Hand-over note: battery-powered crop-spraying drone

I visited a specialist maker of field sprayers that sells through farm dealers. Growers with small, wet or steep plots can't drive a tractor in, and the dealers want a drone to offer them. Plan for 120 a year.

What it must do:
- Carry 20 litres (20 kg) of spray and put it out within 5 minutes.
- Fly on the 51.8 V, 22 Ah pack that the dealers stock: 170 x 110 x 250 mm, 6.7 kg, with a sprung catch on each narrow end. One pack covers one tank plus two minutes of transit, with a fifth left. Packs are changed by hand.
- Lift at least twice its loaded weight, for gusts and quick stops.
- If one motor stops with the tank full, come down level. It may lose its heading.
- In flight, keep every tip inside a 3.2 m circle, to suit farm tracks. Tracks slope up to 10 degrees.
- Travel in a trailer bay 2.2 m long, 1.5 m wide and 1.1 m high.
- Weigh no more than 40 kg with the pack and an empty tank, as two people lift it.

Filling is from a 60 mm hose. The tank comes out for washing at the day's end and must not go back the wrong way round. Expect pesticide, mud, strong sun, 0 to 45 C and a rinse with a garden hose. Dealers do the repairs with ordinary hand tools, so damaged parts must be replaceable singly.

Factory cost should be near 7,500 US dollars with one pack. The maker won't pay for large tools at this volume.

They have a general light-engineering shop with machining, sheet work, welding, 3D printing and assembly. Outside firms supply castings, mouldings, composites, coatings, electronics and hydraulics.

The designer's answer:

**1. What the brief loads onto the airframe**

I budget 31 kg with the pack and an empty tank, so 51 kg or 500 N loaded. Twice that is 1,000 N of lift. Spraying 20 litres in 5 minutes needs 4 l/min. The worst structural case is one rotor at full thrust on the end of its arm.

**2. Six rotors, not four**

Inside a 3.2 m circle, four rotors of about 1.3 m would fit and have more disc area. But a four-rotor machine can't stay level when one stops. With six, the opposite rotor is throttled back and four carry 500 / 4 = 125 N each.

- Six 880 mm propellers stand on motors 847 mm out and 535 mm fore or aft, plus one at nose and tail, 925 mm from the centre. The closest discs clear each other by 52 mm.
- Each direct-drive motor gives 4 N m rated and 9 N m peak. Hover takes about 3.5 N m for 85 N; the peak gives 215 N at 4,000 rpm. Six give 1,290 N.
- Direct drive needs no gearbox. The bell drives the propeller, so the shaft only locates and holds down the rotor, in two 6001 bearings.

**3. Fold four arms, fix two**

Rigid side arms would be over 1.8 m wide, too much for the trailer. Nose and tail measure 1,982 mm over their lamps and fit unfolded, which saves two joints. The front arms fold back and down and the rear arms forward and up, because the hinge axes tilt 14 degrees; so they pass over each other. Blades fold on their own pivots.

**4. The fold joint carries the lift through a collar**

At peak, the moment at a hinge is 215 N x 0.725 m = 156 N m. A pin alone would take it over a 14 mm tongue, a couple of at least 11 kN on a 6 mm pin. Instead, a union collar with an M50 x 2 thread draws the knuckle against the fork's end; across that 48 mm face the couple is about 3.3 kN. The knuckle is loose on its pin, which only guides folding. Six turns free the collar, which stays captive on the arm.

The arms are 40 x 37 mm carbon tube. At the root, 215 N x 677 mm over a section modulus of 1,683 mm3 gives 86 MPa. The root screws enter level, on the neutral line.

**5. Two plates, with a block at each arm**

A welded frame would need jigs and straightening, and a dealer couldn't replace one corner. Two 3 mm aluminium plates, 50 mm apart, hold six identical root blocks. An arm's 161 N m becomes 161 / 0.053 = 3.0 kN in each plate. Two 5 mm dowels per face take it, at 1,500 / (5 x 3) = 100 MPa in the plate. Side rails and leg pillars tie the plates together.

**6. Tank and pack balance each other**

The tank drops through the deck, so its liquid lies above and below the arms. Its middle is 35 mm ahead of centre and the pack's is 130 mm behind: 21.8 kg x 35 against 6.7 kg x 130 nearly cancel. Emptying the tank moves the balance about 20 mm aft, which the rotors trim.

One cut-off corner lets the tank in one way only. Two keepers hold it down, and a self-sealing coupling parts the suction line. The filler is 78 mm clear. The pack drops through a flared guide until its catches snap in.

**7. Spray under the side rotors**

Two bought diaphragm pumps give 5 l/min each at 3.5 bar. Eight flat-fan nozzles of about 0.57 l/min use 4.6 l/min. They hang in pairs below the side rotors, whose downwash carries the drops into the crop. A cross screw alone holds each stem in its socket, as another holds the bar on the stem; a glued stem that bent would take its socket with it. Hoses run outside, tied under the arms, where a split shows and is easily changed.

**8. Current and wiring**

A loaded hover draws 130 to 145 A; all motors at peak draw 6 x 85 = 510 A for seconds. The pack allows 550 A for 10 s and its plug 600 A. 25 mm2 leads feed a potted distributor, and each arm unplugs there. Arm leads run inside the tubes; those of the folding arms have 40 mm of slack in the deck, because folding draws out 30 mm. The main path has no fuse that could blow in flight; the pack's protection board guards it. That board could itself cut the power in the air, so its trip limits must be got from the pack's maker before release.

**9. Landing gear**

Bent aluminium skids stand 568 mm apart on carbon legs that lean inward. With the centre of mass near 650 mm up, it tips at about atan(284 / 650) = 24 degrees.

**Making, at 120 a year**

The cost aim rules out large injection moulds. Only plastic parts needed by the hundreds are injection moulded.

- Tank: rotationally moulded HDPE, hollow in one piece.
- Hood and tail cover: vacuum-formed ASA, with 3 degrees of draft on the skirts.
- Blades and spray bars: moulded glass-filled nylon; lamp caps: moulded polycarbonate.
- Root blocks, rails, motor clamps, leg tees and fin shoes: sawn from aluminium extrusions, then machined.
- Forks and knuckles: turned and milled 7075, harder than 6061 for joints worked by hand daily; collars and sockets: 6061.
- Plates and keepers: cut flat; brackets and pack cradle: cut and bent 5052.
- Tank liner, pack guide, avionics tray, saddles: printed ASA.
- Bought: motor windings and magnets, speed controllers, pumps, meter, nozzles, carbon tube, avionics, cameras, radar.

**Assembly**

1. Build skids, legs and braces, leaving the tee clamps loose.
2. Dowel blocks and pillars to the bottom plate; add rails, pumps, cradle and distributor; close with the top plate.
3. Screw the deck to the legs, then pinch the tees, so that the deck sets the legs.
4. Fit forks and sockets, pin the knuckles, slide on collars, and glue and screw the tubes.
5. Build each motor pod on the bench, slide it onto its tube, and set it upright with four small screws.
6. Hang spray stems and hoses; fit avionics and covers.
7. Fit the tank, keepers and pack. Test without blades, then fit balanced propellers.

For service, a pod leaves after its pinch, shoe and locating screws, once its leads are unplugged at the distributor and the flight controller; a blade leaves after its bridge.

**Check against the brief**

- 20 litres: met; the tank holds about 22.
- Out in 5 minutes: met by calculation, 20 / (8 x 0.57) = 4.4 minutes.
- One pack per tank: met by calculation. 6.4 minutes at 145 A takes 15.5 of 22 Ah, leaving 30%. At 35 kg empty only about a fifth would be left, so a flight test must confirm it.
- Twice the weight: 1,290 / 500 = 2.6 on motor ratings; to be tested.
- One motor out: to be tested. Four motors would need about 5.1 N m, above their 4 N m rating, so it must land promptly. How long the windings stand that at 45 C has to be worked out; if the descent takes longer, the motors must be larger.
- 3.2 m circle: met, 2.88 m.
- Trailer bay: size met, about 1.98 x 1.31 x 0.92 m with blades folded. The arm hooks hold only 0.5 to 0.8 g, too little for the road, so two straps, one for each side's arms, and six holders, one for each propeller, must come with each drone.
- 40 kg: 31 kg is a budget, to be weighed. At 35 kg it would still pass, with lift at 2.4 times the weight.
- 10 degree slope: met by calculation, 24 degrees.
- Pack change by hand and 60 mm hose: met.
- Tank out for washing, and back one way only: met, with a hex key for four screws.
- Hose rinse, mud, sun and 0 to 45 C: missed for the avionics, to be tested for the rest. The avionics have no sealing of their own; foam strips stop only spills on the deck. They must go into a gasketed box with sealed cable entries and a vent for the barometer; its heat at 45 C has to be worked out.
- Single-part repair: met for pods, blades, blocks and spray stems, though a block needs the top plate lifted and a new blade must match its partner's weight to 0.3 g. Missed for the tubes of arms, legs and braces: they are glued into their end fittings, so a broken one takes those with it, and a broken brace takes the whole glued brace frame. Legs, braces and the nose and tail arms must be pinched in split fittings instead, whose grip and weight have to be worked out. On the folding arms the collars leave no room for that, so I ask the buyer whether a tube with its knuckle may count as one spare.
- Cost: not costed. Formed covers, few moulds, shared extrusions and bought pumps serve it. The parts list must be priced before moulds are ordered.

Two more risks. A rear arm's own lift would fold it if its collar were left open, so the collars are a pre-flight check. A check can be forgotten, so each fork must get a sealed switch that bars take-off until its collar is screwed home; its place and the way for its lead have to be worked out. A blade pulls an estimated 3.6 kN at 4,000 rpm, so its root must be proved to twice that.

The model below doesn't yet have the avionics box, the split fittings, the collar switches, the straps or the propeller holders. I won't release it without them, the pack's trip limits and the buyer's answer on the folding arms.

design.py (build123d, millimetres) builds the pieces and their assembly, and ends with product, the parts list, where each made piece names the folder of its shop programs. Its other words: bodies: what moves as one, the first standing still; joins: how the copies of a body hold; joints: a tree, each at 0 in the pose drawn; stops: copies that meet at the end of a range; followers: pushed along until they touch; cables: drawn only; order: each copy with the way it comes from, and how far; show: about six seconds of the product at work; limbs: a latch, tab or flap that bends as part of its piece; yearly: how many are made in a year; spec: the ratings, loads, sizes and flows of such a product; drives: what moves each axis; tools: tool points with their payload; balances: it walks, flies, swims or balances. Part 1 of 4:

FILE: design.py
"""Six-rotor crop sprayer, 20 litres, with four folding arms. The nose points toward -y."""
import functools
from math import atan2, cos, degrees, radians, sin, sqrt, tan

from build123d import *
from build123d.topology import topo_explore_connected_faces

ON_BASE = (Align.CENTER, Align.CENTER, Align.MIN)
SIDES = (1, -1)
CLEAR = {3: 3.4, 4: 4.5, 5: 5.5}  # clearance holes for metric screws
PITCH = {3: 0.5, 4: 0.7, 5: 0.8, 6: 1}

# Airframe layout; arms are numbered front right, rear right, rear left, front left, nose, tail
ARM_Z = 603
SIDE_MOTOR_X, SIDE_MOTOR_Y, END_MOTOR_Y, SWEEP = 847, 535, 925, 22
HEADINGS = (-SWEEP, SWEEP, 180 - SWEEP, 180 + SWEEP, -90, 90)
MOTORS = [(sx * SIDE_MOTOR_X, sy * SIDE_MOTOR_Y) for sx, sy in ((1, -1), (1, 1), (-1, 1), (-1, -1))] + [(0, -END_MOTOR_Y), (0, END_MOTOR_Y)]
ROTOR_ANGLES = (88, 68, 150, 30, 73, 172)
SPINS = (1, -1, -1, 1, -1, 1)  # 1 is anticlockwise from above
SIDE_REACH, END_REACH = 747, 490  # root block to motor axis
TUBE_D, TUBE_BORE, TUBE_PAST, GLUE_GAP, LEAD_IN = 40, 37, 16, 0.1, 0.6

# Centre frame
PLATE_T, BLOCK_L, BLOCK_W, BLOCK_H = 3, 40, 56, 50
DECK_FLOOR, DECK_ROOF = ARM_Z - BLOCK_H / 2, ARM_Z + BLOCK_H / 2
DECK_UNDER, DECK_TOP = DECK_FLOOR - PLATE_T, DECK_ROOF + PLATE_T
FACE_HALF = BLOCK_W / 2 + 2
BLOCK_SCREWS, BLOCK_THREAD, CLOCK_X = ((-9, 22), (-9, -22)), 12, -29
BLOCK_DOWELS, DOWEL_D, DOWEL_L = ((-31, 22), (-31, -22)), 5, 10  # dowels in both plates locate each block and take its arm's moment
DOWEL_SEAT, DOWEL_HOLE, DOWEL_DEEP = DOWEL_D - 0.02, DOWEL_D + 0.1, DOWEL_L - PLATE_T
PILLAR_D, PILLAR_DOWEL_X = 25, 8  # over each leg, a pillar ties the two plates
SPIGOT_D, SPIGOT_BORE = TUBE_D - 0.04, 24
RAIL_L, RAIL_W, RAIL_WEB, RAIL_FLANGE, RAIL_SCREW_IN, RAIL_SCREWS_Y = 340, 20, 2, 5.5, 10, (-160, -142, 142, 160)
TRAY_W, TRAY_L, TRAY_Y, TRAY_T, TRAY_RIB, TRAY_SCREWS = 172, 124, -270, 3, 4, ((74, 54), (66, -52))
BOARD_W, BOARD_L, BOARD_R, BOARD_T, BOARD_Y, BOARD_SCREW = 96, 124, 4, 2.6, 282, (42, 56)
STANDOFF_D, STANDOFF_L = 4.2, 10
TUB_GAP, TUB_WALL, TUB_NOTCH, TUB_RIM, TUB_BOSS_D, POTTING_DEEP, SCREW_WELL_D = 1, 2, 25, 6, 8, 5.5, 8  # the board is potted in a tub; heights are from its upper face
TRAY_Z, BOARD_Z = DECK_ROOF + STANDOFF_L, DECK_UNDER + STANDOFF_L
CABLE_SLOT_Y, CABLE_HOLE_Y, CABLE_SLOT, CABLE_HOLE = -188, -290, (192, 28), (42, 22)

# Folding joint; x runs out along the arm from the pin, and the arm folds toward +y
# The collar screws onto the fork, and its cone draws the knuckle against the fork's end; the pin floats, and carries only the folding arm
FOLD, FOLD_TILT = 98, 14  # front arms swing back and down, rear arms forward and up
FOLD_ROLLS = (-FOLD_TILT, 180 - FOLD_TILT, FOLD_TILT, 180 + FOLD_TILT)
HINGE_D, HINGE_PITCH, THREAD_X, PIN_D, PIN_L, PIN_Y = 50, 2, -5, 6, 28, 16
FORK_BACK, FORK_FLANGE_D, FORK_FLANGE_T, BUTT_X = -22, 54, 3, 10
TONGUE_T, TONGUE_R, SLOT_W, SLOT_X, PIN_HOLE, PIN_BORE = 14, 7, 14.1, -10.5, PIN_D - 0.02, PIN_D + 0.1
RING_X, RING_BORE, RING_CORD, RING_GROOVE_D, RING_GROOVE_W = -14, 46.5, 2, 46.7, 2.7  # an O-ring 46.5 x 2 brakes the collar against shaking
KNUCKLE_END, KNUCKLE_NECK_D = 48, 44
KNUCKLE_HEAD_D, CONE_X, KNUCKLE_BORE, KNUCKLE_FLOOR = 47.6, 19, 28, BUTT_X - 0.5  # an XT90 passes beside the tongue
STUB_D, STUB_L, STUB_BORE, STUB_STEP = TUBE_BORE - 2 * GLUE_GAP, 65, 32, 68  # the knuckle ends in a stub, glued and screwed inside the tube
COLLAR_X, COLLAR_STEP, COLLAR_END, COLLAR_D, COLLAR_NOSE_D = -18, 16, 27, 56, 54
COLLAR_KNURL, COLLAR_FLUTES, FLUTE_D, FLUTE_DEEP = (-15, 12), 12, 8, 1  # a grip for wet gloves
COLLAR_BORE, COLLAR_THREAD_X, COLLAR_RELIEF, COLLAR_PILOT, COLLAR_LIP = HINGE_D + 0.1, -2, 13.5, 47.85, KNUCKLE_NECK_D + 0.2
COLLAR_TRAVEL = 30  # six turns free it, and it slides on as far as the tube's screws
TUBE_SCREW_X, SOCKET_SCREW_X = COLLAR_END + COLLAR_TRAVEL + 3.5, 22  # two level screws lock and clock each tube at its root
SOCKET_D, SOCKET_STEP, SOCKET_NOSE_D, SOCKET_L, SOCKET_SEAT = 53, 34, 47, 58, 8
HOOK_Y, HOOK_T, HOOK_FOOT, HOOK_THREAD, HOOK_SCREWS_Z = 76, 12, (15, 20), 10, (-10, 10)
CLIP_Y = -150  # a shorter hook for each front arm
HOOK_SEAT_R, HOOK_SKEW, HOOK_BEAK, HOOK_SLIT = 20.1, 3.3, 2.3, 8  # the seat is a slot, as the tube crosses it aslant
LEAVES = {HOOK_Y: (19, 6.5), CLIP_Y: (34, 11.5)}  # each spring leaf's root behind the seat's centre, and its thickness; they let go at 45 and 85 N

# Power pod; x runs out along the arm from the motor axis, z up from the tube's axis
CLAMP_D, CLAMP_BORE, CLAMP_X, CLAMP_TOP, CLAMP_FLANGE_T, CLAMP_WEB = 46, TUBE_D + 0.04, (-42, 46), 23, 3, 26
FIN_T, FIN_Z, SLIT, PINCH_Z, PINCH_X, SHOE_SCREWS_X = 15, -40, 2, -33, (-32, -12), (10, 34)
SLIT_END, SLIT_SAW_D = 0, 63  # the slit runs out behind the shoe's outer screw
CLAMP_STOP_D, LAMP_SEAT_X = 38.4, 39.5  # the tube and the lamp cap stop on a land in the bore
POD_SCREWS_X, WEEP_X, WEEP_D = (-8, 8), 37, 3  # screws through the clamp enter the tube's wall, and set the rotor upright
WINDOW_X, WINDOW_L, WINDOW_W = 29, 22, 20
RELIEFS_X, RELIEF_W, RELIEF_H = (-24, 24), 5, 16
BOX_X, BOX_W, BOX_NOSE, BOX_BEVEL, FLOOR_T, BOX_TOP, BOX_ROOF, BOX_WALL = (-88, 50), 64, 42, 13, 1.5, 48, 4, 2
BOX_BASE = CLAMP_TOP + FLOOR_T
BOX_SCREWS, FLOOR_SCREW, BOSS_R, POCKET_R = [(x, s * 27.5) for x in (-36, 30) for s in SIDES], (-83.5, 0), 4.5, 4.5
HUB_PILOT_D, HUB_PILOT_Z, HUB_D, HUB_FLANGE_Z, HUB_SHOULDER_D, HUB_TOP, HUB_SCREW_R = 32, 45, 100, 52, 54, 81, 19.5
HUB_VENT_R, HUB_VENT_D, HUB_THREAD, PILOT_BORE, LEAD_HOLE_D, BOX_THREAD = 38, 14, 10, HUB_PILOT_D + 0.1, 13, 9
HUB_NOTCHES, HUB_NOTCH_D = 24, 6  # cooling notches round the rim
BEARING_BORE, BEARING_D, BEARING_W, BEARING_SEAT_D, BEARING_LIP_D = 12, 28, 8, 27.98, 25  # 6001-2RS with C3 clearance, pressed into an N7 seat, wet with retaining compound
BEARINGS_Z = (47, HUB_TOP - BEARING_W)
STATOR_D, STATOR_BORE, STATOR_Z, STATOR_H, STATOR_SLOTS = 96, 48, 60, 16, 36
MOTOR_D, YOKE_BORE, YOKE_Z, YOKE_TOP, AIR_GAP = 104, 100.8, 55, 80, 0.4
BELL_SPIGOT_Z, BELL_BORE, BELL_FLOOR, BELL_RIM, BELL_TOP, BELL_CROWN_D = 77, 96, 83, 87, 93, 50
BELL_VENTS, BELL_VENT_R, BELL_VENT_W, BELL_VENT_ARC = 6, 37, 14, 22
SHAFT_D, SHAFT_SEAT_D, SHAFT_HOLE_D, SHAFT_TAPER_L = 11.98, 12.05, 12, 1.5  # pressed into the bell over a taper; it slides through both bearings, wet with removable retaining compound
SHAFT_Z, SHAFT_HEAD_D, SHAFT_HEAD_H, GROOVE_D, GROOVE_W = 43, 18, 2.5, 11.5, 1.1
PIVOT_X, PROP_BASE_T, PROP_BLOCK, PROP_SCREW, BRIDGE_T, PROP_RECESS = 33, 5, (24, 30), (8, 11), 3, (SHAFT_HEAD_D + 0.1, SHAFT_HEAD_H + 0.5)
ROOT_R, ROOT_T, ROOT_NECK, ROOT_TAPER = 19, 15, 40, 3  # a blade pulls 3.6 kN at 4,000 rpm: 41 MPa in its eye, which is proved to twice that
ROOT_RING, ROOT_RIB, ROOT_WEB, ROOT_RIBS_Y = 12, 4.5, 3.5, (-5, 5)  # a ring round the bushes, and a rim and ribs that run out into the blade
BUSH_D, BUSH_BORE, BUSH_L, BUSH_FLANGE_D, BUSH_FLANGE_T = 14, 12, 7, 20, 1  # an ISO 3547 flanged bush lines the eye from each face
ROOT_BORE, ROOT_CORE_D, BLADE_GATE = BUSH_D - 0.03, 13.5, (4, 3)  # cored, then reamed
WAVE_D, WAVE_BORE, WAVE_H = 20, 12.5, 1  # a wave washer gives the blade 0.5 N m of friction
PIVOT_D, PIVOT_H, BRIDGE_HOLE = BUSH_BORE - 0.05, ROOT_T + 2 * BUSH_FLANGE_T + WAVE_H, 6.1  # the blades turn on two posts of the hub, whose tops the bridge ties
BLADE_Z = BELL_TOP + PROP_BASE_T + BUSH_FLANGE_T + ROOT_T / 2
BRIDGE_Z = BELL_TOP + PROP_BASE_T + PIVOT_H
# station, leading edge, chord, pitch angle, thickness, camber
BLADE = ((32, 16, 32, 0, 5.8, 0), (52, 19, 44, 8, 6.2, 0.6), (80, 22, 58, 18, 6.2, 2), (118, 26, 70, 18, 6.1, 3), (180, 24, 65, 14, 5.4, 2.8),
         (260, 19, 53, 11, 4.3, 2.2), (335, 13, 40, 9, 3.1, 1.5), (385, 7, 29, 7, 2.2, 1), (407, -1, 16, 7, 1.5, 0.4))
# NACA four-digit section: share of the chord, and the share of the thickness there
AEROFOIL = ((0.025, 0.44), (0.1, 0.78), (0.3, 1), (0.5, 0.88), (0.75, 0.53), (1, 0))
BLADE_LAND, BLADE_SWING = 0.9, 100  # swung so far, the root meets the hub's block
LAMP_D, LAMP_L, LAMP_SPIGOT, LAMP_WALL, LAMP_RIBS, LAMP_TAB = 41, 20, 6, 2, 8, (20, 40)
LAMP_SCREWS, LAMP_THREAD = [(s * (FIN_T + SLIT) / 4, -27) for s in SIDES], 7

# Spray stems, in the pod's coordinates
STEM_X, STEM_D, STEM_WALL, STEM_TOP = 22, 18, 1, -60
SHOE_L, SHOE_W, SHOE_TOP, SHOE_Z = 40, 22, -27, -48
SLEEVE_D, SLEEVE_END_D, SLEEVE_Z, STEM_SCREW_Z = 24, 21, -100, -92  # a cross screw holds and clocks the stem, without glue, so that a bent one comes out alone
FOOT_SCREWS_X, COUNTERSINK_D, COUNTERSUNK = (-6, 6), 9.4, 0.22  # two screws from inside each shoe hold and clock what hangs on it
BAR_Z, BAR_HALF, BAR_DROP, BAR_W, BAR_H, BAR_FLATS, BAR_SCREW_Z = -245, 162, 29, 13, 13, (13, 152), 8
BAR_SOCKET_D, BAR_SOCKET_H, BAR_FLOOR, BAR_GATE, EYE_D, EYE_H, EYE_BORE = 24, 22, 3, (4, 2.4), 18, 17, 10
NOZZLE_FLATS, NOZZLE_HEX_H = 11, 4  # a hexagon in the eye sets the direction of the nozzle's fan
SUCTION_D, HOSE_D, BRANCH_D, TEE_D, TEE_ARM, TEE_WAIST, TEE_Z, HOSE_DROP = 12, 8, 6, 13, 21, 12.5, -213, 28
OUTER_TIE_X, INNER_TIES_X, ANTENNA_X, ANTENNA_Z = -188, (-562, -470, -470, -562), -535, 38  # inboard of its ties a hose hangs clear of the hook
EAR_NEAR, EAR_FAR = 5, 9  # the ears of the printed clamps; the screw cuts its thread in the far one

# Landing gear: each side lies in one plane, which leans in; lengths run up the legs from the skid's corner
SKID_X, SKID_Z, SKID_CORNER_Y, GEAR_LEAN, LEG_RAKE = 284, 21, 402, 14.5, 20
LEG_D, LEG_BORE, SKID_WALL, SKID_BEND_R, FOAM_D, FOAM_TOP, FOAM_Y = 25, 22, 2, 75, 42, 128, 250
TEE_AT, LEG_TEE_L, LEG_TEE_D, LEG_TEE_BORE, LUG_T, LUG_X, LUG_R, EAR_X, EAR_Z, EAR_R = 188, 84, 30, LEG_D + 0.04, 12, 32, 9, 21.5, 33, 6
TEE_STOP_D, TEE_STOP_W = 24.1, 2  # leg and skid stop on a land in the tee's bore
LEG_SOCKET_L, LEG_SOCKET_DEPTH, LEG_SCREW_Y, LEG_THREAD, LUG_HOLE = 64, 40, 7, 12, 5.1
BRACE_D, BRACE_BORE, BRACE_END_D, BRACE_SEAT, BRACE_END_L, BRACE_SLOT = 20, 17, 25, 15, 42, 12
BRACE_TIES_X, BRACE_LEADS = (-90, -135), 13  # the sensors' leads are tied behind the front brace
SPINE_SEAT, FEED_TEE_AT, FEED_TEE_TURN, WRAP_AT, WRAP_L, WRAP_OUT = 14, 526, 30, 452, 36, 15.5
AERIAL_AT, AERIAL_WAY, AERIAL_L = (-132, -240, 325), (1, 0, -5), 64
SADDLE_D, SADDLE_W, SADDLE_FOOT, SADDLE_DROP, SADDLE_SCREW_Y, SADDLE_EAR_Z = 27, 12, 44, 19, 17.5, 18

# Tank, in its own middle plane; facets are (point, heading, lean), mirrored in x
TANK_Y, TANK_WALL, TANK_BOTTOM, TANK_HALF, TANK_DEEP, SUMP_HALF, SUMP_DEEP = -35, 3, 330, 177, 97, 132, 85
SUMP_R, LINER_PLAY, LINER_WALL, LINER_FLANGE, LINER_FLANGE_T, BAY_PLAY = 14, 0.8, 1.6, 6, 2, 0.2  # a liner keeps the tank off the plates' edges and the leads
TANK_UPPER = (((0, 0, DECK_TOP + LINER_FLANGE_T), 0, -90), ((0, 0, 826), 0, 90), ((TANK_HALF, 0, 700), 0, 0), ((0, TANK_DEEP, 700), 90, 0), ((166, 86, 700), 45, 0),
              ((0, TANK_DEEP, 785), 90, 42), ((TANK_HALF, 0, 792), 0, 48))
TANK_LOWER = (((0, 0, TANK_BOTTOM), 0, -90), ((0, 0, 700), 0, 90), ((SUMP_HALF, 0, 500), 0, 0), ((0, SUMP_DEEP, 500), 90, 0), ((52, SUMP_DEEP, 500), 80, 0))
HANDLE, HANDLE_EYE, HANDLE_T = ((-168, 780), (90, 780), (90, 812), (58, 877), (-122, 877), (-168, 790)), ((-128, 800), (58, 800), (38, 852), (-86, 852)), 38
TANK_PANEL, PANEL_DEEP = ((-140, 652), (140, 652), (140, 748), (100, 772), (-100, 772), (-140, 748)), 4
NECK_AT, NECK_TILT, NECK_D, NECK_H, NECK_PITCH = (130, 0, 829), 30, 100, 26, 4
NECK_SEAT, NECK_MOUTH, NECK_BORE, NECK_SPIGOT = 6, 84, 78, 7
CAP_D, CAP_H, CAP_TOP_T, CAP_SEAL_T, CAP_SEAL_GAP, CAP_VENT_D, CAP_RELIEF = 116, 26, 5, 2, 1.7, 6, 7
CAP_GRIPS, CAP_GRIP_R, CAP_GRIP_AT = 12, 9, CAP_D / 2 + 6
DRAINS, OUTLET, PORT_D = ((100, -42), (-100, -42)), (0, 0), 20
SUMP_KEY = ((112, 74, 500), 45, 0)  # the right rear corner is cut off, so that the tank goes in one way only
KEEPER_L, KEEPER_T, KEEPER_IN, KEEPER_SCREW_Y, PAD_T, PAD_GAP = 110, PLATE_T, 9, 40, 3, 2  # a keeper under each rail enters a groove in the sump, and presses the tank down through a foam pad

# Covers, as facets; the tail cover is the hood's skirt with a lower crown
COVER_WALL, COVER_GAP, COVER_DRAFT, HOOD_BACK, TAIL_BACK, NOTCH_R, SPACER_L = 2, 7, 3, -165, -206, 28.5, 15
FRAME_GAP, FRAME_NOTCH_R, FRAME_NOTCH_DEEP, COVER_WASHER_T, COVER_WASHER_GAP = 1.5, 4.2, 14, 1.5, 1.3
STRIP_W, STRIP_T, STRIP_IN = 6, 2.4, 4  # foam under each cover's back wall turns away what is spilt on the deck
LEDGE_Z = DECK_TOP + SPACER_L + COVER_WALL
HOOD_ROOF = (((0, -200, 729), -90, 90), ((0, -190, 729), -90, 79))
HOOD_WINGS = HOOD_ROOF + (((168, -200, 668), 0, 9), ((168, -220, LEDGE_Z), -75, 12))
HOOD_SPINE = HOOD_ROOF + (((97, -336, LEDGE_Z), -8, 13), ((92, -358, 668), -36.7, 38), ((0, -437, 654), -90, 35))
TAIL_SPINE = (((0, -200, 685), -90, 90), ((0, -300, 685), -90, 84), ((97, -336, LEDGE_Z), -8, 13))
POST_AT, POST_W, POST_L, POST_H, POST_SCREW_Z = 0.25, 14, 18, 24, 14

# Spray system, battery and sensors
PACK_VOLTS = 51.8
PUMP_X, PUMP_Y, PUMP_TOP, PUMP_BACK, PUMP_SCREWS, PORT_Z = 80, -220, 520, 32, ((29, -8), (29, -66)), -81
BRACKET_T, BRACKET_R, BRACKET_FLANGE, BRACKET_SCREWS_X, BRACKET_Y = 3, 3, 30, (-100, -30, 30, 100), PUMP_Y + PUMP_BACK
METER_Z, METER_SCREWS_Z, METER_INLET_Z = 495, (-18, 18), 38
CAMERA_Y, CAMERA_Z, CAMERA_SCREW_X = -346, 514, 18
BATTERY_W, BATTERY_L, BATTERY_H, BATTERY_Y, BATTERY_Z, BATTERY_PLAY, CATCH_BARB, CATCH_GAP = 170, 110, 250, 130, 546, 0.5, 2, 0.8
CRADLE_L, CRADLE_T, CRADLE_R, CRADLE_SCREW = 100, 2, 2, (106, 35)
BATTERY_R, GUIDE_WALL, GUIDE_H, GUIDE_FLARE, GUIDE_RIM, GUIDE_SCREW = 8, 2, 10, 6, 9, (90, 60)  # a funnel leads the pack in, and its sleeve keeps it off the leads
CATCH_W, CATCH_WINDOW = 30, (32, 11)
SOCKET_AT, SOCKET_CUT, SOCKET_SCREW_Y = (118, 126), (22, 46), 30  # the main connector's panel cut-out
PACK_LEAD_X, PACK_LEAD_OUT, PACK_LEADS_Z = 44, 40, (750, 765)  # the pack's leads loop out of its back, so that the plug can be pulled and laid aside
ARM_PLUGS = ((1, -40), (1, 8), (-1, 8), (-1, -40), (1, -16), (-1, 32))  # side and place on the board of each arm's XT90
PLUG_IN, PLUG_PINS_X, PLUG_OUT, AUX_PLUGS, LUGS, LUG_HOLES = 22.5, 25, 64, ((14, 44), (-14, 44), (0, 44)), ((12, -36), (-12, -36)), (0, 16)
TERMINALS = [(x, y + along) for x, y in LUGS for along in LUG_HOLES]
PLUG_PITCH, AUX_PITCH, TERMINAL_PITCH = 10.9, 5, 2.54  # pins of the XT90, the XT30 and the REDCUBE terminal
TERMINAL_PINS, TERMINAL_HOLE, TERMINAL_PIN_D, TERMINAL_PIN_L = 5, 1.475, 1.5, 3.5
CAPACITORS, CAPACITOR_D, SUPPRESSOR_AT, SUPPRESSOR_SIZE, FUSE_SIZE = ((-9, -4), (9, -4)), 12.5, (0, -50), (9.6, 6.4, 2.6), (7.4, 16.4, 4.5)
FUSES = [(x + AUX_PITCH / 2, y - 15) for x, y in AUX_PLUGS]


# ---- Places

def facing(point, direction):
    """A place whose z axis points along direction."""
    return Plane(point, z_dir=direction).location


def spot(place, *point):
    return (place * Pos(*point)).position


def way(place, *direction):
    return spot(place, *direction) - place.position


def facet(point, heading, lean, inset=0):
    h, l = radians(heading), radians(lean)
    return Plane(point, z_dir=(cos(h) * cos(l), sin(h) * cos(l), sin(l))).offset(-inset)


def gear_place(sx):
    """One side of the landing gear: x along the skid, y up the plane of the legs."""
    return Pos(sx * SKID_X, 0, SKID_Z) * Rot(0, -sx * GEAR_LEAN, 0) * Plane.YZ.location


def leg_place(sx, sy, length):
    """On a leg, with z up the leg and x toward the other side."""
    up = way(gear_place(sx), -sy * sin(radians(LEG_RAKE)), cos(radians(LEG_RAKE)), 0)
    inward = Vector(-sx, 0, 0)
    return Plane(Vector(sx * SKID_X, sy * SKID_CORNER_Y, SKID_Z) + up * length, x_dir=inward - up * inward.dot(up), z_dir=up).location


def leg_top_place(sx, sy):
    """Under the deck where a leg meets it, with the leg leaning out toward +x."""
    top = leg_place(sx, sy, LEG_L)
    down = way(top, 0, 0, -1)
    return Pos(top.position) * Rot(0, 0, degrees(atan2(down.Y, down.X)))


PODS = [Pos(x, y, ARM_Z) * Rot(0, 0, heading) for (x, y), heading in zip(MOTORS, HEADINGS)]
SIDE_PODS = PODS[:4]
ROTORS = [Pos(x, y, ARM_Z) * Rot(0, 0, angle) for (x, y), angle in zip(MOTORS, ROTOR_ANGLES)]
BLADES = [rotor * Rot(0, 0, turn) * Pos(PIVOT_X, 0, BLADE_Z) for rotor in ROTORS for turn in (0, 180)]
BLOCKS = [pod * Pos(-SIDE_REACH if k < 4 else -END_REACH, 0, 0) for k, pod in enumerate(PODS)]
HINGES = [block * Pos(-FORK_BACK, 0, 0) * Rot(roll, 0, 0) for block, roll in zip(BLOCKS, FOLD_ROLLS)]
CORNERS = ((1, -1), (1, 1), (-1, 1), (-1, -1))
LEG_RISE = cos(radians(LEG_RAKE)) * cos(radians(GEAR_LEAN))
LEG_L = (DECK_UNDER - SKID_Z) / LEG_RISE
LEG_TILT = degrees(atan2(sqrt(1 - LEG_RISE**2), LEG_RISE))
LEG_FEET = [leg_place(sx, sy, TEE_AT) for sx, sy in CORNERS]
LEG_TEES = [foot * Rot(90 + 90 * sx, 0, 0) for foot, (sx, _) in zip(LEG_FEET, CORNERS)]  # the right ones are turned over, so that all screw heads face forward
LEG_TOPS = [leg_top_place(sx, sy) for sx, sy in CORNERS]
BRACE_X, BRACE_Y, BRACE_Z = spot(LEG_TEES[1], LUG_X, 0, 0)
BRACE_ENDS = [Plane(spot(tee, LUG_X, 0, 0), x_dir=way(tee, 0, 1, 0), z_dir=(-sx, 0, 0)).location for tee, (sx, _) in zip(LEG_TEES, CORNERS)]
RADAR_SADDLES = [Pos(0, y, BRACE_Z) * Rot(0, 0, 90) for y in (-18, 18)]
SENSOR_SADDLES = [Pos(x, -BRACE_Y, BRACE_Z) for x in (-37, 37)]
DECK_CORNERS = [spot(BLOCKS[k], 0, s * FACE_HALF, 0) for k, s in ((4, 1), (0, -1), (0, 1))]  # front right quarter of the plates
DECK_HALF = DECK_CORNERS[2].X
DIAGONAL = degrees(atan2(*tuple(DECK_CORNERS[1] - DECK_CORNERS[0])[1::-1])) - 90
POST_ON_EDGE = DECK_CORNERS[0] + (DECK_CORNERS[1] - DECK_CORNERS[0]) * POST_AT
POSTS = [Rot(0, 0, end) * Pos(sx * POST_ON_EDGE.X, POST_ON_EDGE.Y, DECK_FLOOR) * Rot(0, 0, DIAGONAL if sx > 0 else 180 - DIAGONAL) for end in (0, 180) for sx in SIDES]
RAILS = [Pos(sx * DECK_HALF, 0, ARM_Z) * Rot(0, 90 - 90 * sx, 0) for sx in SIDES]
HOOKS, CLIPS = [[Pos(sx * DECK_HALF, y, ARM_Z) * Rot(0, 0, 90 - 90 * sx) for sx in SIDES] for y in (HOOK_Y, CLIP_Y)]
CABLE_HOLES = ((PUMP_X, PUMP_Y), (-PUMP_X, PUMP_Y), (0, CABLE_HOLE_Y))
LEG_HOLES = [tuple(spot(top, 0, s * LEG_SCREW_Y, 0))[:2] for top in LEG_TOPS for s in SIDES]
PILLARS = [top * Pos(0, 0, PLATE_T) for top in LEG_TOPS]
ROOF_DOWELS = [tuple(spot(block, x, y, 0))[:2] for block in BLOCKS for x, y in BLOCK_DOWELS]
FLOOR_DOWELS = ROOF_DOWELS + [tuple(spot(pillar, s * PILLAR_DOWEL_X, 0, 0))[:2] for pillar in PILLARS for s in SIDES]
KEEPERS = [Pos(0, TANK_Y, DECK_UNDER) * Rot(0, 0, 90 - 90 * sx) for sx in SIDES]
KEEPER_HOLES = [(sx * (DECK_HALF - RAIL_SCREW_IN), TANK_Y + sy * KEEPER_SCREW_Y) for sx, sy in CORNERS]
GUIDE_HOLES = [(sx * GUIDE_SCREW[0], BATTERY_Y + sy * GUIDE_SCREW[1]) for sx, sy in CORNERS]
LEDGE_SCREWS = [(0, -1), (3, 1), (2, -1), (1, 1)]  # block and side where a spacer for the covers stands in place of a screw
TANK = Pos(0, TANK_Y, 0)
NECK = Pos(NECK_AT) * Rot(0, NECK_TILT, 0)
PUMPS = [Pos(sx * PUMP_X, PUMP_Y, PUMP_TOP) for sx in SIDES]
METER = Pos(0, BRACKET_Y, METER_Z)
BOARD = Pos(0, BOARD_Y, BOARD_Z)
TRAY = Pos(0, TRAY_Y, TRAY_Z)
TRAY_HOLES = [(s * x, y) for x, y in TRAY_SCREWS for s in SIDES]
BOARD_HOLES = [(sx * BOARD_SCREW[0], sy * BOARD_SCREW[1]) for sx, sy in CORNERS]
CRADLE_HOLES = [(sx * CRADLE_SCREW[0], BATTERY_Y + sy * CRADLE_SCREW[1]) for sx, sy in CORNERS]
BRACKET_HOLES = [(x, BRACKET_Y + BRACKET_FLANGE - 10) for x in BRACKET_SCREWS_X]
CAMERA_HOLES = [(s * CAMERA_SCREW_X, CAMERA_Y + BRACKET_FLANGE - 10) for s in SIDES]
PROP_HOLES = [(sx * PROP_SCREW[0], sy * PROP_SCREW[1]) for sx, sy in CORNERS]
HUB_HOLES = [(sx * HUB_SCREW_R / sqrt(2), sy * HUB_SCREW_R / sqrt(2)) for sx, sy in CORNERS]
FRONT_SIDES = (-1, -1, 1, 1)  # the side of each spray stem that faces forward
STEMS = [pod * Pos(STEM_X, 0, 0) for pod in SIDE_PODS]
NOZZLES = [stem * Rot(0, 0, turn) * Pos(BAR_HALF, 0, BAR_Z - BAR_DROP) for stem in STEMS for turn in (0, 180)]
STEM_TEES = [stem * Pos(0, side * (STEM_D + TEE_D) / 2, TEE_Z) for stem, side in zip(STEMS, FRONT_SIDES)]
FEED_TIES = [leg_place(sx, -1, FEED_TEE_AT - TEE_WAIST) * Rot(0, 0, -sx * FEED_TEE_TURN) for sx in SIDES]
FEED_TEES = [tie * Plane(((LEG_D + TEE_D) / 2, 0, TEE_WAIST), x_dir=(0, sx, 0), z_dir=(0, 0, -1)).location for tie, sx in zip(FEED_TIES, SIDES)]
WRAP = leg_place(-1, -1, WRAP_AT)
AERIAL = facing(AERIAL_AT, AERIAL_WAY)
ANTENNAS = [PODS[0] * Pos(ANTENNA_X, 0, 0), PODS[3] * Pos(ANTENNA_X, 0, 0) * Rot(0, 0, 180)]
# name, place on the tray, width, length, height
MODULES = {"Flight controller": ((0, 22), 73, 46, 19), "Bus hub": ((-62, 18), 40, 54, 15), "Power module": ((62, 18), 40, 54, 15),
           "Radio receiver": ((-30, -38), 52, 38, 14), "Satellite receiver": ((30, -38), 52, 38, 20)}


# ---- Shared features

def lathe_shape(outline, axis=Axis.Z):
    """An outline of (radius, place along the axis), revolved."""
    with BuildPart(mode=Mode.PRIVATE) as turned:
        with BuildSketch(Plane.XZ if axis == Axis.Z else Plane.XY):
            Polygon(*[(r, h) if axis == Axis.Z else (h, r) for r, h in outline], align=None)
        revolve(axis=axis)
    return turned.part


def rod(d, start, end):
    """A round bar between two points."""
    return Solid.make_cylinder(d / 2, (Vector(end) - Vector(start)).length, Plane(start, z_dir=Vector(end) - Vector(start)))


def blind_hole(d, depth, mouth, direction):
    """The room of a tapped hole: the thread, then the tap drill with its point."""
    r, core, end = d / 2, (d - PITCH[d]) / 2, depth + 3 * PITCH[d]
    return facing(mouth, direction) * lathe_shape([(0, -1), (r, -1), (r, depth), (core, depth), (core, end), (0, end + core * tan(radians(20)))])


def dowel_seat(x, y, z, inward):
    """A flat-bottomed hole, reamed for a press fit."""
    return rod(DOWEL_SEAT, (x, y, z), (x, y, z + inward * DOWEL_DEEP))


def faceted(facets, inset):
    """The convex body behind the facets and their mirror images."""
    with BuildPart(mode=Mode.PRIVATE) as body:
        Box(2000, 2000, 2000)
        for (x, y, z), heading, lean in facets:
            split(bisect_by=facet((x, y, z), heading, lean, inset), keep=Keep.BOTTOM)
            if x:
                split(bisect_by=facet((-x, y, z), 180 - heading, lean, inset), keep=Keep.BOTTOM)
    return body.part


def both_ways(facets):
    """The facets, and their mirror images in y."""
    return facets + tuple(((x, -y, z), -heading, lean) for (x, y, z), heading, lean in facets if y)


def creases(part, hollow, above):
    """The sharp edges above a height, either the hollow ones or the proud ones."""
    found = []
    for edge in part.edges():
        a, b = [Face(face).normal_at(edge @ 0.5) for face in topo_explore_connected_faces(edge, part)]
        if edge.center().Z > above and a.get_angle(b) > 1 and part.is_inside(edge @ 0.5 + (a - b).normalized() / 2) == hollow:
            found.append(edge)
    return found


def slot_mouth(x, width):
    """The lead-in of a slot that opens toward +x."""
    with BuildSketch(mode=Mode.PRIVATE) as mouth:
        Polygon(*[(x + along, s * (width / 2 + LEAD_IN + along)) for along, s in ((-LEAD_IN, 1), (-LEAD_IN, -1), (1, -1), (1, 1))], align=None)
    return mouth.sketch


def make_tube(d, bore, length):
    with BuildPart() as tube:
        with BuildSketch():
            Circle(d / 2)
            Circle(bore / 2, mode=Mode.SUBTRACT)
        extrude(amount=length)
    return tube.part


# ---- Centre frame

def sump_body(inset):
    """The tank's lower part, before its edges are rounded."""
    return split(faceted(both_ways(TANK_LOWER), inset), facet(*SUMP_KEY, inset), Keep.BOTTOM, mode=Mode.PRIVATE)


def sump_outline(grow):
    with BuildSketch(mode=Mode.PRIVATE) as outline:
        add(Pos(0, TANK_Y, -700 - grow) * sump_body(-grow).faces().sort_by(Axis.Z)[-1])
        fillet(outline.vertices(), SUMP_R + grow)
    return outline.sketch


def battery_outline(grow):
    with BuildSketch(mode=Mode.PRIVATE) as outline:
        with Locations((0, BATTERY_Y)):
            RectangleRounded(BATTERY_W + 2 * grow, BATTERY_L + 2 * grow, BATTERY_R + grow)
    return outline.sketch


def deck_outline():
    """What both plates share: the outline, the two bays and the screws into blocks, legs and rails."""
    quarter = [(p.X, p.Y) for p in DECK_CORNERS]
    half = quarter + [(x, -y) for x, y in reversed(quarter)]
    with BuildSketch(mode=Mode.PRIVATE) as deck:
        Polygon(*half, *[(-x, -y) for x, y in half], align=None)
        fillet(deck.vertices(), 4)
        add([sump_outline(LINER_PLAY + LINER_WALL + BAY_PLAY), battery_outline(BATTERY_PLAY + GUIDE_WALL + BAY_PLAY)], mode=Mode.SUBTRACT)
        with Locations(*LEG_HOLES, *[tuple(spot(block, x, y, 0))[:2] for block in BLOCKS for x, y in (*BLOCK_SCREWS, (CLOCK_X, 0))]):
            Circle(CLEAR[5] / 2, mode=Mode.SUBTRACT)
        with Locations(*[(s * (DECK_HALF - RAIL_SCREW_IN), y) for s in SIDES for y in RAIL_SCREWS_Y]):
            Circle(CLEAR[4] / 2, mode=Mode.SUBTRACT)
    return deck.sketch


def bottom_plate_outline():
    with BuildSketch(mode=Mode.PRIVATE) as outline:
        add(deck_outline())
        with Locations(*CRADLE_HOLES, *BRACKET_HOLES, *CAMERA_HOLES, *KEEPER_HOLES):
            Circle(CLEAR[4] / 2, mode=Mode.SUBTRACT)
        with Locations(*[tuple(spot(post, -POST_L / 2, 0, 0))[:2] for post in POSTS]):
            Circle(CLEAR[3] / 2, mode=Mode.SUBTRACT)
        with Locations(*[(x, BOARD_Y + y) for x, y in BOARD_HOLES]):
            Circle(STANDOFF_D / 2, mode=Mode.SUBTRACT)
        with Locations(*CABLE_HOLES):
            SlotOverall(*CABLE_HOLE, mode=Mode.SUBTRACT)
    return outline.sketch


def make_bottom_plate():
    with BuildPart() as plate:
        extrude(bottom_plate_outline(), amount=PLATE_T)
        with Locations(*FLOOR_DOWELS):
            Hole(DOWEL_HOLE / 2)
    return plate.part


def top_plate_outline():
    with BuildSketch(mode=Mode.PRIVATE) as outline:
        add(deck_outline())
        with Locations(*[(x, TRAY_Y + y) for x, y in TRAY_HOLES]):
            Circle(STANDOFF_D / 2, mode=Mode.SUBTRACT)
        with Locations((0, CABLE_SLOT_Y)):
            SlotOverall(*CABLE_SLOT, mode=Mode.SUBTRACT)
        with Locations((0, TRAY_Y - 25), (0, BOARD_Y)):
            RectangleRounded(108, 136, 14, mode=Mode.SUBTRACT)  # hand holes
        with Locations(SOCKET_AT):
            RectangleRounded(*SOCKET_CUT, 2, mode=Mode.SUBTRACT)
        with Locations(*GUIDE_HOLES, *[(SOCKET_AT[0], SOCKET_AT[1] + s * SOCKET_SCREW_Y) for s in SIDES]):
            Circle(CLEAR[3] / 2, mode=Mode.SUBTRACT)
    return outline.sketch


def make_top_plate():
    with BuildPart() as plate:
        extrude(top_plate_outline(), amount=PLATE_T)
        with Locations(*ROOF_DOWELS):
            Hole(DOWEL_HOLE / 2)
    return plate.part


def make_leg_pillar():
    with BuildPart() as pillar:
        Cylinder(PILLAR_D / 2, BLOCK_H, align=ON_BASE)
        with Locations((0, LEG_SCREW_Y), (0, -LEG_SCREW_Y)):
            Hole(CLEAR[5] / 2)
        add([dowel_seat(s * PILLAR_DOWEL_X, 0, 0, 1) for s in SIDES], mode=Mode.SUBTRACT)
    return pillar.part


def make_tank_liner():
    with BuildPart() as liner:
        extrude(Plane.XY.offset(DECK_UNDER) * sump_outline(LINER_PLAY + LINER_WALL), amount=DECK_TOP - DECK_UNDER)
        chamfer(liner.edges().group_by(Axis.Z)[0], LEAD_IN)
        extrude(Plane.XY.offset(DECK_TOP) * sump_outline(LINER_PLAY + LINER_WALL + LINER_FLANGE), amount=LINER_FLANGE_T)
        extrude(sump_outline(LINER_PLAY), amount=2 * DECK_TOP, mode=Mode.SUBTRACT)
        chamfer(liner.faces().sort_by(Axis.Z)[-1].inner_wires()[0].edges(), LINER_FLANGE_T)
    return liner.part


def keeper_outline():
    with BuildSketch(mode=Mode.PRIVATE) as outline:
        with Locations((DECK_HALF, 0)):
            RectangleRounded(DECK_HALF - SUMP_HALF + KEEPER_IN, KEEPER_L, 5, align=(Align.MAX, Align.CENTER))
        with Locations(*[(DECK_HALF - RAIL_SCREW_IN, s * KEEPER_SCREW_Y) for s in SIDES]):
            Circle(CLEAR[4] / 2, mode=Mode.SUBTRACT)
    return outline.sketch


def make_tank_keeper():
    with BuildPart() as keeper:
        extrude(keeper_outline(), amount=-KEEPER_T)
    return keeper.part


def make_battery_guide():
    with BuildPart() as guide:
        extrude(Plane.XY.offset(DECK_UNDER) * battery_outline(BATTERY_PLAY + GUIDE_WALL), amount=DECK_TOP - DECK_UNDER)
        chamfer(guide.edges().group_by(Axis.Z)[0], LEAD_IN)
        with BuildSketch(Plane.XY.offset(DECK_TOP)):
            with Locations((0, BATTERY_Y)):
                RectangleRounded(BATTERY_W + 2 * GUIDE_RIM, BATTERY_L + 2 * GUIDE_RIM, 4)
        extrude(amount=GUIDE_H)
        extrude(battery_outline(BATTERY_PLAY), amount=DECK_TOP, mode=Mode.SUBTRACT)
        loft([Plane.XY.offset(DECK_TOP + z) * battery_outline(BATTERY_PLAY + flare) for z, flare in ((0, 0), (GUIDE_H, GUIDE_FLARE))], ruled=True, mode=Mode.SUBTRACT)
        with BuildSketch(Plane.YZ):  # windows for the pack's catches, pointed so that they print without supports
            half, high = CATCH_WINDOW[0] / 2, CATCH_WINDOW[1]
            Polygon(*[(BATTERY_Y + y, DECK_ROOF - z) for y, z in ((half, 0), (-half, 0), (-half, high), (0, high + half), (half, high))], align=None)
        extrude(amount=BATTERY_W, both=True, mode=Mode.SUBTRACT)
        add([rod(2.4, (x, y, DECK_TOP), (x, y, DECK_TOP + GUIDE_H - 2)) for x, y in GUIDE_HOLES], mode=Mode.SUBTRACT)
    return guide.part


def block_section():
    with BuildSketch(mode=Mode.PRIVATE) as section:
        RectangleRounded(BLOCK_W, BLOCK_H, 1)
    return section.sketch


def make_root_block():
    with BuildPart() as block:
        extrude(Plane.YZ * block_section(), amount=-BLOCK_L)
        add(lathe_shape([(0, -BLOCK_L), (TUBE_D / 2, -BLOCK_L), (TUBE_D / 2, -LEAD_IN), (TUBE_D / 2 + LEAD_IN, 0), (0, 0)], Axis.X), mode=Mode.SUBTRACT)
        add(rod(CLEAR[5], (CLOCK_X, 0, -BLOCK_H), (CLOCK_X, 0, BLOCK_H)), mode=Mode.SUBTRACT)
        add([blind_hole(5, BLOCK_THREAD, (x, y, s * BLOCK_H / 2), (0, 0, -s)) for x, y in BLOCK_SCREWS for s in SIDES], mode=Mode.SUBTRACT)
        add([dowel_seat(x, y, s * BLOCK_H / 2, -s) for x, y in BLOCK_DOWELS for s in SIDES], mode=Mode.SUBTRACT)
    return block.part


RAIL_TAPS_Y = (*RAIL_SCREWS_Y, TANK_Y - KEEPER_SCREW_Y, TANK_Y + KEEPER_SCREW_Y)  # both flanges alike, as the left rail is the right one turned over


def rail_section():
    inner = BLOCK_H / 2 - RAIL_FLANGE
    half = [(0, BLOCK_H / 2), (-RAIL_W, BLOCK_H / 2), (-RAIL_W, inner), (-RAIL_WEB, inner)]
    with BuildSketch(mode=Mode.PRIVATE) as section:
        Polygon(*half, *[(x, -z) for x, z in reversed(half)], align=None)
        fillet([v for v in section.vertices() if abs(v.X + RAIL_WEB) < 0.1], 3)
    return section.sketch


def make_side_rail():
    with BuildPart() as rail:
        extrude(Plane.XZ * rail_section(), amount=RAIL_L / 2, both=True)
        add([rod(4, (-RAIL_SCREW_IN, y, -BLOCK_H), (-RAIL_SCREW_IN, y, BLOCK_H)) for y in RAIL_TAPS_Y], mode=Mode.SUBTRACT)
        add([rod(CLEAR[4], (1, y, z), (-RAIL_W, y, z)) for y in (HOOK_Y, CLIP_Y) for z in HOOK_SCREWS_Z], mode=Mode.SUBTRACT)
    return rail.part


def hook_seat(y):
    """Where a folded arm crosses the hook at y, in the hook's x and z and turned to face the arm's way in; and the slant of the crossing."""
    folded = HINGES[y > 0] * Pos(0, PIN_Y, 0) * Rot(0, 0, FOLD) * Pos(0, -PIN_Y, 0)
    along, back = way(folded, 1, 0, 0), way(folded, 0, -1, 0)
    seat, out = folded.position + along * ((y - folded.position.Y) / along.Y), back - along * (back.Y / along.Y)
    mouth = round(degrees(atan2(out.Z, out.X)))
    return Pos(round(seat.X - DECK_HALF, 1), round(seat.Z - ARM_Z, 1)) * Rot(0, 0, mouth), round(degrees(atan2(along.Z, along.X))) - mouth


def hook_outline(y):
    """A stiff lower jaw, and a leaf whose beak springs over the tube."""
    (seat, slant), (foot, half), (root, leaf) = hook_seat(y), HOOK_FOOT, LEAVES[y]
    low = Vector(HOOK_SKEW, 0).rotate(Axis.Z, slant + 180 * (slant > 0))  # the centre of the seat's lower end
    jaw = HOOK_SEAT_R - low.Y
    beak, top = jaw - HOOK_BEAK, jaw + leaf
    head = [spot(seat, *corner, 0) for corner in ((-17, -jaw - 12), (17, -jaw - 8), (17, 0), (21, 0), (21, top), (-35 if y > 0 else -43, top))]
    below, above = ([(foot, -half), (30, 8)], [(head[-1].X, 36), (foot, half + 4)]) if y > 0 else ([(0, -half - 12)], [(head[-1].X, half)])
    with BuildSketch(mode=Mode.PRIVATE) as outline:
        Polygon((0, -half), *below, *[(p.X, p.Y) for p in head], *above, (0, half), align=None)
        fillet(outline.vertices().sort_by_distance(head[-1])[0], 12 if y > 0 else 5)
        fillet(outline.vertices().sort_by_distance(head[-2])[0], 3)
        with Locations(seat):
            SlotCenterToCenter(2 * HOOK_SKEW, 2 * HOOK_SEAT_R, rotation=slant, mode=Mode.SUBTRACT)
            Polygon((low.X, -jaw), (12, -jaw), (22, -jaw - 3), (22, beak + 4), (14, beak), (low.X, beak), align=None, mode=Mode.SUBTRACT)
            with Locations(((-root - low.X) / 2, jaw - HOOK_SLIT / 2)):
                SlotCenterToCenter(root - low.X, HOOK_SLIT, mode=Mode.SUBTRACT)
            Polygon((-root, jaw - HOOK_SLIT), (-18, 7), (0, 7), (0, jaw - HOOK_SLIT), align=None, mode=Mode.SUBTRACT)
    return outline.sketch


def hook(y):
    with BuildPart(mode=Mode.PRIVATE) as plate:
        extrude(Plane.XZ * hook_outline(y), amount=HOOK_T / 2, both=True)
        add([blind_hole(4, HOOK_THREAD, (0, 0, z), (1, 0, 0)) for z in HOOK_SCREWS_Z], mode=Mode.SUBTRACT)
    return plate.part


def make_arm_hook():
    return hook(HOOK_Y)


def make_arm_clip():
    return hook(CLIP_Y)


def make_avionics_tray():
    with BuildPart() as tray:
        with BuildSketch():
            RectangleRounded(TRAY_W, TRAY_L, 8)
        extrude(amount=TRAY_T)
        with BuildSketch():
            RectangleRounded(TRAY_W, TRAY_L, 8)
            with GridLocations((TRAY_W - 2) / 5, (TRAY_L - 2) / 4, 5, 4):
                RectangleRounded((TRAY_W - 2) / 5 - 2, (TRAY_L - 2) / 4 - 2, 4, mode=Mode.SUBTRACT)
            with Locations(*TRAY_HOLES):
                Circle(4, mode=Mode.SUBTRACT)
        extrude(amount=-TRAY_RIB)
        with Locations(*TRAY_HOLES):
            Hole(CLEAR[3] / 2)
    return tray.part


def sheet_section(corners, thickness, radius):
    """A bent strip, from the corners of its middle line."""
    with BuildSketch(mode=Mode.PRIVATE) as section:
        with BuildLine():
            FilletPolyline(*corners, radius=radius + thickness / 2)
        trace(line_width=thickness)
    return section.sketch


CRADLE_HALF, CRADLE_OUT, CRADLE_VENT = BATTERY_W / 2 + 1 + CRADLE_T / 2, CRADLE_SCREW[0] + 9, (120, 60, 10)


def make_battery_cradle():
    top, low = DECK_UNDER - CRADLE_T / 2, BATTERY_Z - CRADLE_T / 2
    half = [(CRADLE_HALF, low), (CRADLE_HALF, top), (CRADLE_OUT, top)]
    with BuildPart() as cradle:
        extrude(Plane.XZ.offset(-BATTERY_Y) * sheet_section([(-x, z) for x, z in reversed(half)] + half, CRADLE_T, CRADLE_R), amount=CRADLE_L / 2, both=True)
        with Locations(*[(x, y, top) for x, y in CRADLE_HOLES]):
            Hole(CLEAR[4] / 2)
        with BuildSketch(Plane.XY.offset(low)):
            with Locations((0, BATTERY_Y)):
                RectangleRounded(*CRADLE_VENT)  # lets cooling air to the pack
        extrude(amount=CRADLE_T, both=True, mode=Mode.SUBTRACT)
    return cradle.part


def angle_bracket(y, web, holes):
    """An angle under the deck: the web faces forward at y, and the flange lies behind it."""
    middle, top, box = y + BRACKET_T / 2, DECK_UNDER - BRACKET_T / 2, web.bounding_box()
    with BuildPart(mode=Mode.PRIVATE) as bracket:
        extrude(Plane.YZ * sheet_section([(middle, box.min.Y), (middle, top), (y + BRACKET_FLANGE, top)], BRACKET_T, BRACKET_R), amount=box.max.X, both=True)
        extrude(Plane.XZ * web, amount=500, both=True, mode=Mode.INTERSECT)
        with Locations(*[(hx, hy, top) for hx, hy in holes]):
            Hole(CLEAR[4] / 2)
    return bracket.part


def pump_web():
    finger, low, beam = 2 * PUMP_SCREWS[0][0] + 14, PUMP_TOP + PUMP_SCREWS[1][1] - 8, DECK_UNDER - 24
    with BuildSketch(mode=Mode.PRIVATE) as web:
        with Locations((0, beam)):
            Rectangle(2 * PUMP_X + finger, 30, align=(Align.CENTER, Align.MIN))
        with Locations((PUMP_X, low), (-PUMP_X, low)):
            Rectangle(finger, beam - low, align=(Align.CENTER, Align.MIN))
        with Locations((0, METER_Z - 28)):
            Rectangle(36, beam - METER_Z + 28, align=(Align.CENTER, Align.MIN))
        fillet([v for v in web.vertices() if v.Y < beam + 1], 5)
        with Locations((PUMP_X, PUMP_TOP - 30), (-PUMP_X, PUMP_TOP - 30)):
            RectangleRounded(32, 64, 8, mode=Mode.SUBTRACT)
        with Locations(*[(sx * PUMP_X + s * x, PUMP_TOP + z) for sx in SIDES for s in SIDES for x, z in PUMP_SCREWS]):
            Circle(CLEAR[3] / 2, mode=Mode.SUBTRACT)
        with Locations(*[(0, METER_Z + z) for z in METER_SCREWS_Z]):
            Circle(CLEAR[3] / 2, mode=Mode.SUBTRACT)
        with Locations((0, METER_Z + METER_INLET_Z)):
            Circle(SUCTION_D / 2 + 5, mode=Mode.SUBTRACT)  # for the meter's inlet
    return web.sketch


def camera_web():
    with BuildSketch(mode=Mode.PRIVATE) as web:
        with Locations((0, CAMERA_Z - 12)):
            RectangleRounded(2 * CAMERA_SCREW_X + 20, 100, 5, align=(Align.CENTER, Align.MIN))
        with Locations(*[(s * CAMERA_SCREW_X, CAMERA_Z) for s in SIDES]):
            Circle(CLEAR[3] / 2, mode=Mode.SUBTRACT)
        with Locations((0, CAMERA_Z + 6)):
            Circle(6, mode=Mode.SUBTRACT)  # for the camera's lead
    return web.sketch


def make_pump_bracket():
    return angle_bracket(BRACKET_Y, pump_web(), BRACKET_HOLES)


def make_camera_bracket():
    return angle_bracket(CAMERA_Y, camera_web(), CAMERA_HOLES)


def make_power_board():
    with BuildPart() as board:
        with BuildSketch():
            RectangleRounded(BOARD_W, BOARD_L, BOARD_R)
            with Locations(*BOARD_HOLES):
                Circle(1.6, mode=Mode.SUBTRACT)
            with Locations(*[(side * PLUG_PINS_X, y + s * PLUG_PITCH / 2) for side, y in ARM_PLUGS for s in SIDES]):
                Circle(1.9, mode=Mode.SUBTRACT)
            with Locations(*AUX_PLUGS), GridLocations(AUX_PITCH, 0, 2, 1):
                Circle(0.9, mode=Mode.SUBTRACT)
            with Locations(*TERMINALS), GridLocations(TERMINAL_PITCH, TERMINAL_PITCH, TERMINAL_PINS, TERMINAL_PINS):
                Circle(TERMINAL_HOLE / 2, mode=Mode.SUBTRACT)
        extrude(amount=BOARD_T)
    return board.part


TUB_FOOT = DECK_FLOOR - BOARD_Z


def tub_outline(grow):
    with BuildSketch(mode=Mode.PRIVATE) as outline:
        RectangleRounded(BOARD_W + 2 * grow, BOARD_L + 2 * grow, BOARD_R + grow)
    return outline.sketch

def make_board_tub():
    with BuildPart() as tub:
        extrude(Plane.XY.offset(TUB_FOOT) * tub_outline(TUB_GAP + TUB_WALL), amount=BOARD_T + TUB_RIM - TUB_FOOT)
        extrude(Plane.XY.offset(TUB_FOOT + TUB_WALL) * tub_outline(TUB_GAP), amount=BLOCK_H, mode=Mode.SUBTRACT)
        with Locations(*[(x, y, TUB_FOOT) for x, y in BOARD_HOLES]):
            Cylinder(TUB_BOSS_D / 2, -TUB_FOOT, align=ON_BASE)
            Hole(STANDOFF_D / 2 + 0.2)
        with Locations(*[(side * BOARD_W / 2, y, BOARD_T) for side, y in ARM_PLUGS]):  # notches for the plugs, taped shut for the pour
            Box(4 * TUB_WALL, TUB_NOTCH, PLUG_H, align=ON_BASE, mode=Mode.SUBTRACT)
    return tub.part


def make_board_potting():
    """It covers the copper, the fuses and every joint; pegs keep the wells over the screws open."""
    with BuildPart() as potting:
        extrude(Plane.XY.offset(TUB_FOOT + TUB_WALL) * tub_outline(TUB_GAP), amount=BOARD_T + POTTING_DEEP - TUB_FOOT - TUB_WALL)
        extrude(tub_outline(0), amount=BOARD_T, mode=Mode.SUBTRACT)
        with Locations(*BOARD_HOLES):
            Hole(SCREW_WELL_D / 2)
        with BuildSketch(Plane.XY.offset(BOARD_T)):
            with Locations(*[(side * (PLUG_IN + PLUG_OUT) / 2, y) for side, y in ARM_PLUGS]):
                Rectangle(PLUG_OUT - PLUG_IN, PLUG_W)
            with Locations(*AUX_PLUGS):
                RectangleRounded(*AUX_SIZE, 2)
            with Locations(*TERMINALS):
                Rectangle(TERMINAL_W, TERMINAL_W)
            with Locations(*CAPACITORS):
                Circle(CAPACITOR_D / 2)
        extrude(amount=POTTING_DEEP, mode=Mode.SUBTRACT)
        for size, places in ((SUPPRESSOR_SIZE, [SUPPRESSOR_AT]), (FUSE_SIZE, FUSES)):
            with Locations(*[(x, y, BOARD_T) for x, y in places]):
                Box(*size, align=ON_BASE, mode=Mode.SUBTRACT)
    return potting.part


# ---- Covers

COVER_SKIRT = [(tuple(Vector(p.X, p.Y, DECK_FLOOR) + Vector(COVER_GAP, 0, 0).rotate(Axis.Z, heading)), heading, COVER_DRAFT)
               for p, heading in ((DECK_CORNERS[2], 0), (DECK_CORNERS[1], -SWEEP), (DECK_CORNERS[0], DIAGONAL), (BLOCKS[4].position, -90))]
COVER_SKIRT[3] = ((0, *COVER_SKIRT[3][0][1:]), -90, COVER_DRAFT)
COVER_TRIM = 12  # the sheet runs on so far below the rim
POST_FACE = facet((COVER_GAP, 0, 0), 0, COVER_DRAFT, COVER_WALL)
POST_SCREW = facing((COVER_GAP - POST_SCREW_Z * tan(radians(COVER_DRAFT)), 0, POST_SCREW_Z), POST_FACE.z_dir)


@functools.cache
def cover_form(back, crowns, inset):
    """The solid under a cover's skin, or under its inside."""
    foot = DECK_FLOOR - COVER_TRIM
    skirt = (*COVER_SKIRT, ((0, back, DECK_FLOOR), 90, COVER_DRAFT), ((0, 0, foot - inset), 0, -90))
    with BuildPart(mode=Mode.PRIVATE) as form:
        for crown in ((((0, 0, LEDGE_Z), 0, 90),), *crowns):
            add(faceted(skirt + crown, inset))
        if upright := [e for e in creases(form.part, True, foot + 1) if abs((e % 0).Z) > 0.5]:
            fillet(upright, 20 + inset)
        fillet(creases(form.part, True, foot + 1), 4 + inset)
        fillet(creases(form.part, False, foot + 1), 6 - inset)
    return form.part


def cover(back, crowns):
    with BuildPart(mode=Mode.PRIVATE) as shell:
        add(cover_form(back, crowns, 0))
        add(cover_form(back, crowns, COVER_WALL), mode=Mode.SUBTRACT)
        split(bisect_by=Plane.XY.offset(DECK_FLOOR))
        for block in (BLOCKS[0], BLOCKS[3], BLOCKS[4]):
            with BuildSketch(Plane(block * Plane.YZ.location)):
                with Locations((0, -NOTCH_R)):
                    SlotCenterToCenter(2 * NOTCH_R, 2 * NOTCH_R, rotation=90)
            extrude(amount=2 * COVER_GAP, mode=Mode.SUBTRACT)
        with BuildSketch(Plane.XZ.offset(-back)):
            with Locations((0, DECK_TOP + FRAME_GAP)):
                RectangleRounded(2 * (DECK_HALF + FRAME_GAP), 2 * BLOCK_H, FRAME_NOTCH_R, align=(Align.CENTER, Align.MAX))
        extrude(amount=FRAME_NOTCH_DEEP, mode=Mode.SUBTRACT)  # the frame passes under the back wall
        add([rod(CLEAR[3], spot(post * POST_SCREW, 0, 0, 1), spot(post * POST_SCREW, 0, 0, -4)) for post in POSTS[:2]], mode=Mode.SUBTRACT)
        with Locations(*[spot(BLOCKS[k], BLOCK_SCREWS[0][0], s * BLOCK_SCREWS[0][1], LEDGE_Z - ARM_Z) for k, s in LEDGE_SCREWS[:2]]):
            Cylinder(CLEAR[5] / 2, 3 * COVER_WALL, mode=Mode.SUBTRACT)
    return shell.part


def make_hood():
    return cover(HOOD_BACK, (HOOD_WINGS, HOOD_SPINE))


def make_tail_cover():
    return cover(TAIL_BACK, (TAIL_SPINE,))


def make_cover_post():
    with BuildPart() as post:
        with Locations((-POST_L, 0, 0)):
            Box(2 * POST_L, POST_W, POST_H, align=(Align.MIN, Align.CENTER, Align.MIN))
        split(bisect_by=POST_FACE, keep=Keep.BOTTOM)
        fillet(post.edges().filter_by(Axis.Z), 3)
        add(rod(2.4, spot(POST_SCREW, 0, 0, 0), spot(POST_SCREW, 0, 0, -11)), mode=Mode.SUBTRACT)
        add(rod(2.4, (-POST_L / 2, 0, 0), (-POST_L / 2, 0, 10)), mode=Mode.SUBTRACT)
    return post.part


# ---- Tank

GROOVE_FLOOR, GROOVE_LEDGE = SUMP_HALF - KEEPER_IN - 3, DECK_UNDER - KEEPER_T - PAD_GAP
KEEPER_GROOVE = [(GROOVE_FLOOR, GROOVE_LEDGE), (SUMP_HALF + 8, GROOVE_LEDGE), (SUMP_HALF + 8, DECK_UNDER + 14), (GROOVE_FLOOR, DECK_UNDER + 2)]


@functools.cache
def tank_form(inset):
    """The solid of the tank's skin, or of its inside."""
    with BuildPart(mode=Mode.PRIVATE) as form:
        for body, radius in ((faceted(both_ways(TANK_UPPER), inset), 8), (sump_body(inset), SUMP_R)):
            add(body.fillet(radius - inset, body.edges()))
        fillet(form.edges(Select.NEW), 3 + inset)
        with BuildPart(mode=Mode.PRIVATE) as handle:
            with BuildSketch(Plane.XZ) as side:
                Polygon(*HANDLE, align=None)
                Polygon(*HANDLE_EYE, align=None, mode=Mode.SUBTRACT)
                if inset:
                    offset(amount=-inset, kind=Kind.INTERSECTION)
                fillet(side.vertices().group_by(Axis.Y)[-1], 14 - inset)
                fillet([v for v in side.vertices() if abs(v.Y - HANDLE_EYE[2][1]) < 5], 5 + inset)
            extrude(amount=HANDLE_T / 2 - inset, both=True)
            fillet([e for e in handle.edges() if abs(e.center().Y) > 1 and e.center().Z > HANDLE_EYE[0][1] + 3 + inset], 8 - inset)
        add(handle.part)
        fillet(form.edges(Select.NEW), 3 + inset)
        with BuildSketch(Plane(NECK).offset(NECK_SEAT - inset)):
            Circle(NECK_D / 2 - inset)
        extrude(amount=-50)
        fillet(form.edges(Select.NEW), 3 + inset)
        for side in (Plane.XZ, Plane.XZ.rotated((0, 0, 180))):  # a sunk panel stiffens each broad face
            rims = []
            for depth, grow in ((TANK_DEEP - PANEL_DEEP - inset, 0), (TANK_DEEP + 1 - inset, 2 * (PANEL_DEEP + 1))):
                with BuildSketch(mode=Mode.PRIVATE) as rim:
                    Polygon(*TANK_PANEL, align=None)
                    offset(amount=grow - 4 + inset / 4, kind=Kind.INTERSECTION)
                rims.append(side.offset(depth) * rim.sketch)
            loft(rims, ruled=True, mode=Mode.SUBTRACT)
        with BuildSketch(Plane.XZ) as grooves:
            Polygon(*KEEPER_GROOVE, align=None)
            if inset:
                offset(amount=inset, kind=Kind.INTERSECTION)
            fillet(grooves.vertices().group_by(Axis.X)[0], 2 + inset)
            mirror(about=Plane.YZ)
        extrude(amount=TANK_DEEP, both=True, mode=Mode.SUBTRACT)
        fillet(form.edges(Select.NEW), 4 - inset)
    return form.part


def make_tank():
    with BuildPart() as tank:
        add(tank_form(0))
        add(tank_form(TANK_WALL), mode=Mode.SUBTRACT)
        add(rod(NECK_MOUTH, spot(NECK, 0, 0, NECK_SEAT + 1), spot(NECK, 0, 0, NECK_SEAT - 2 * TANK_WALL)), mode=Mode.SUBTRACT)
        with Locations(*[(x, y, TANK_BOTTOM) for x, y in (*DRAINS, OUTLET)]):
            Cylinder(PORT_D / 2, 4 * TANK_WALL, mode=Mode.SUBTRACT)
    return tank.part
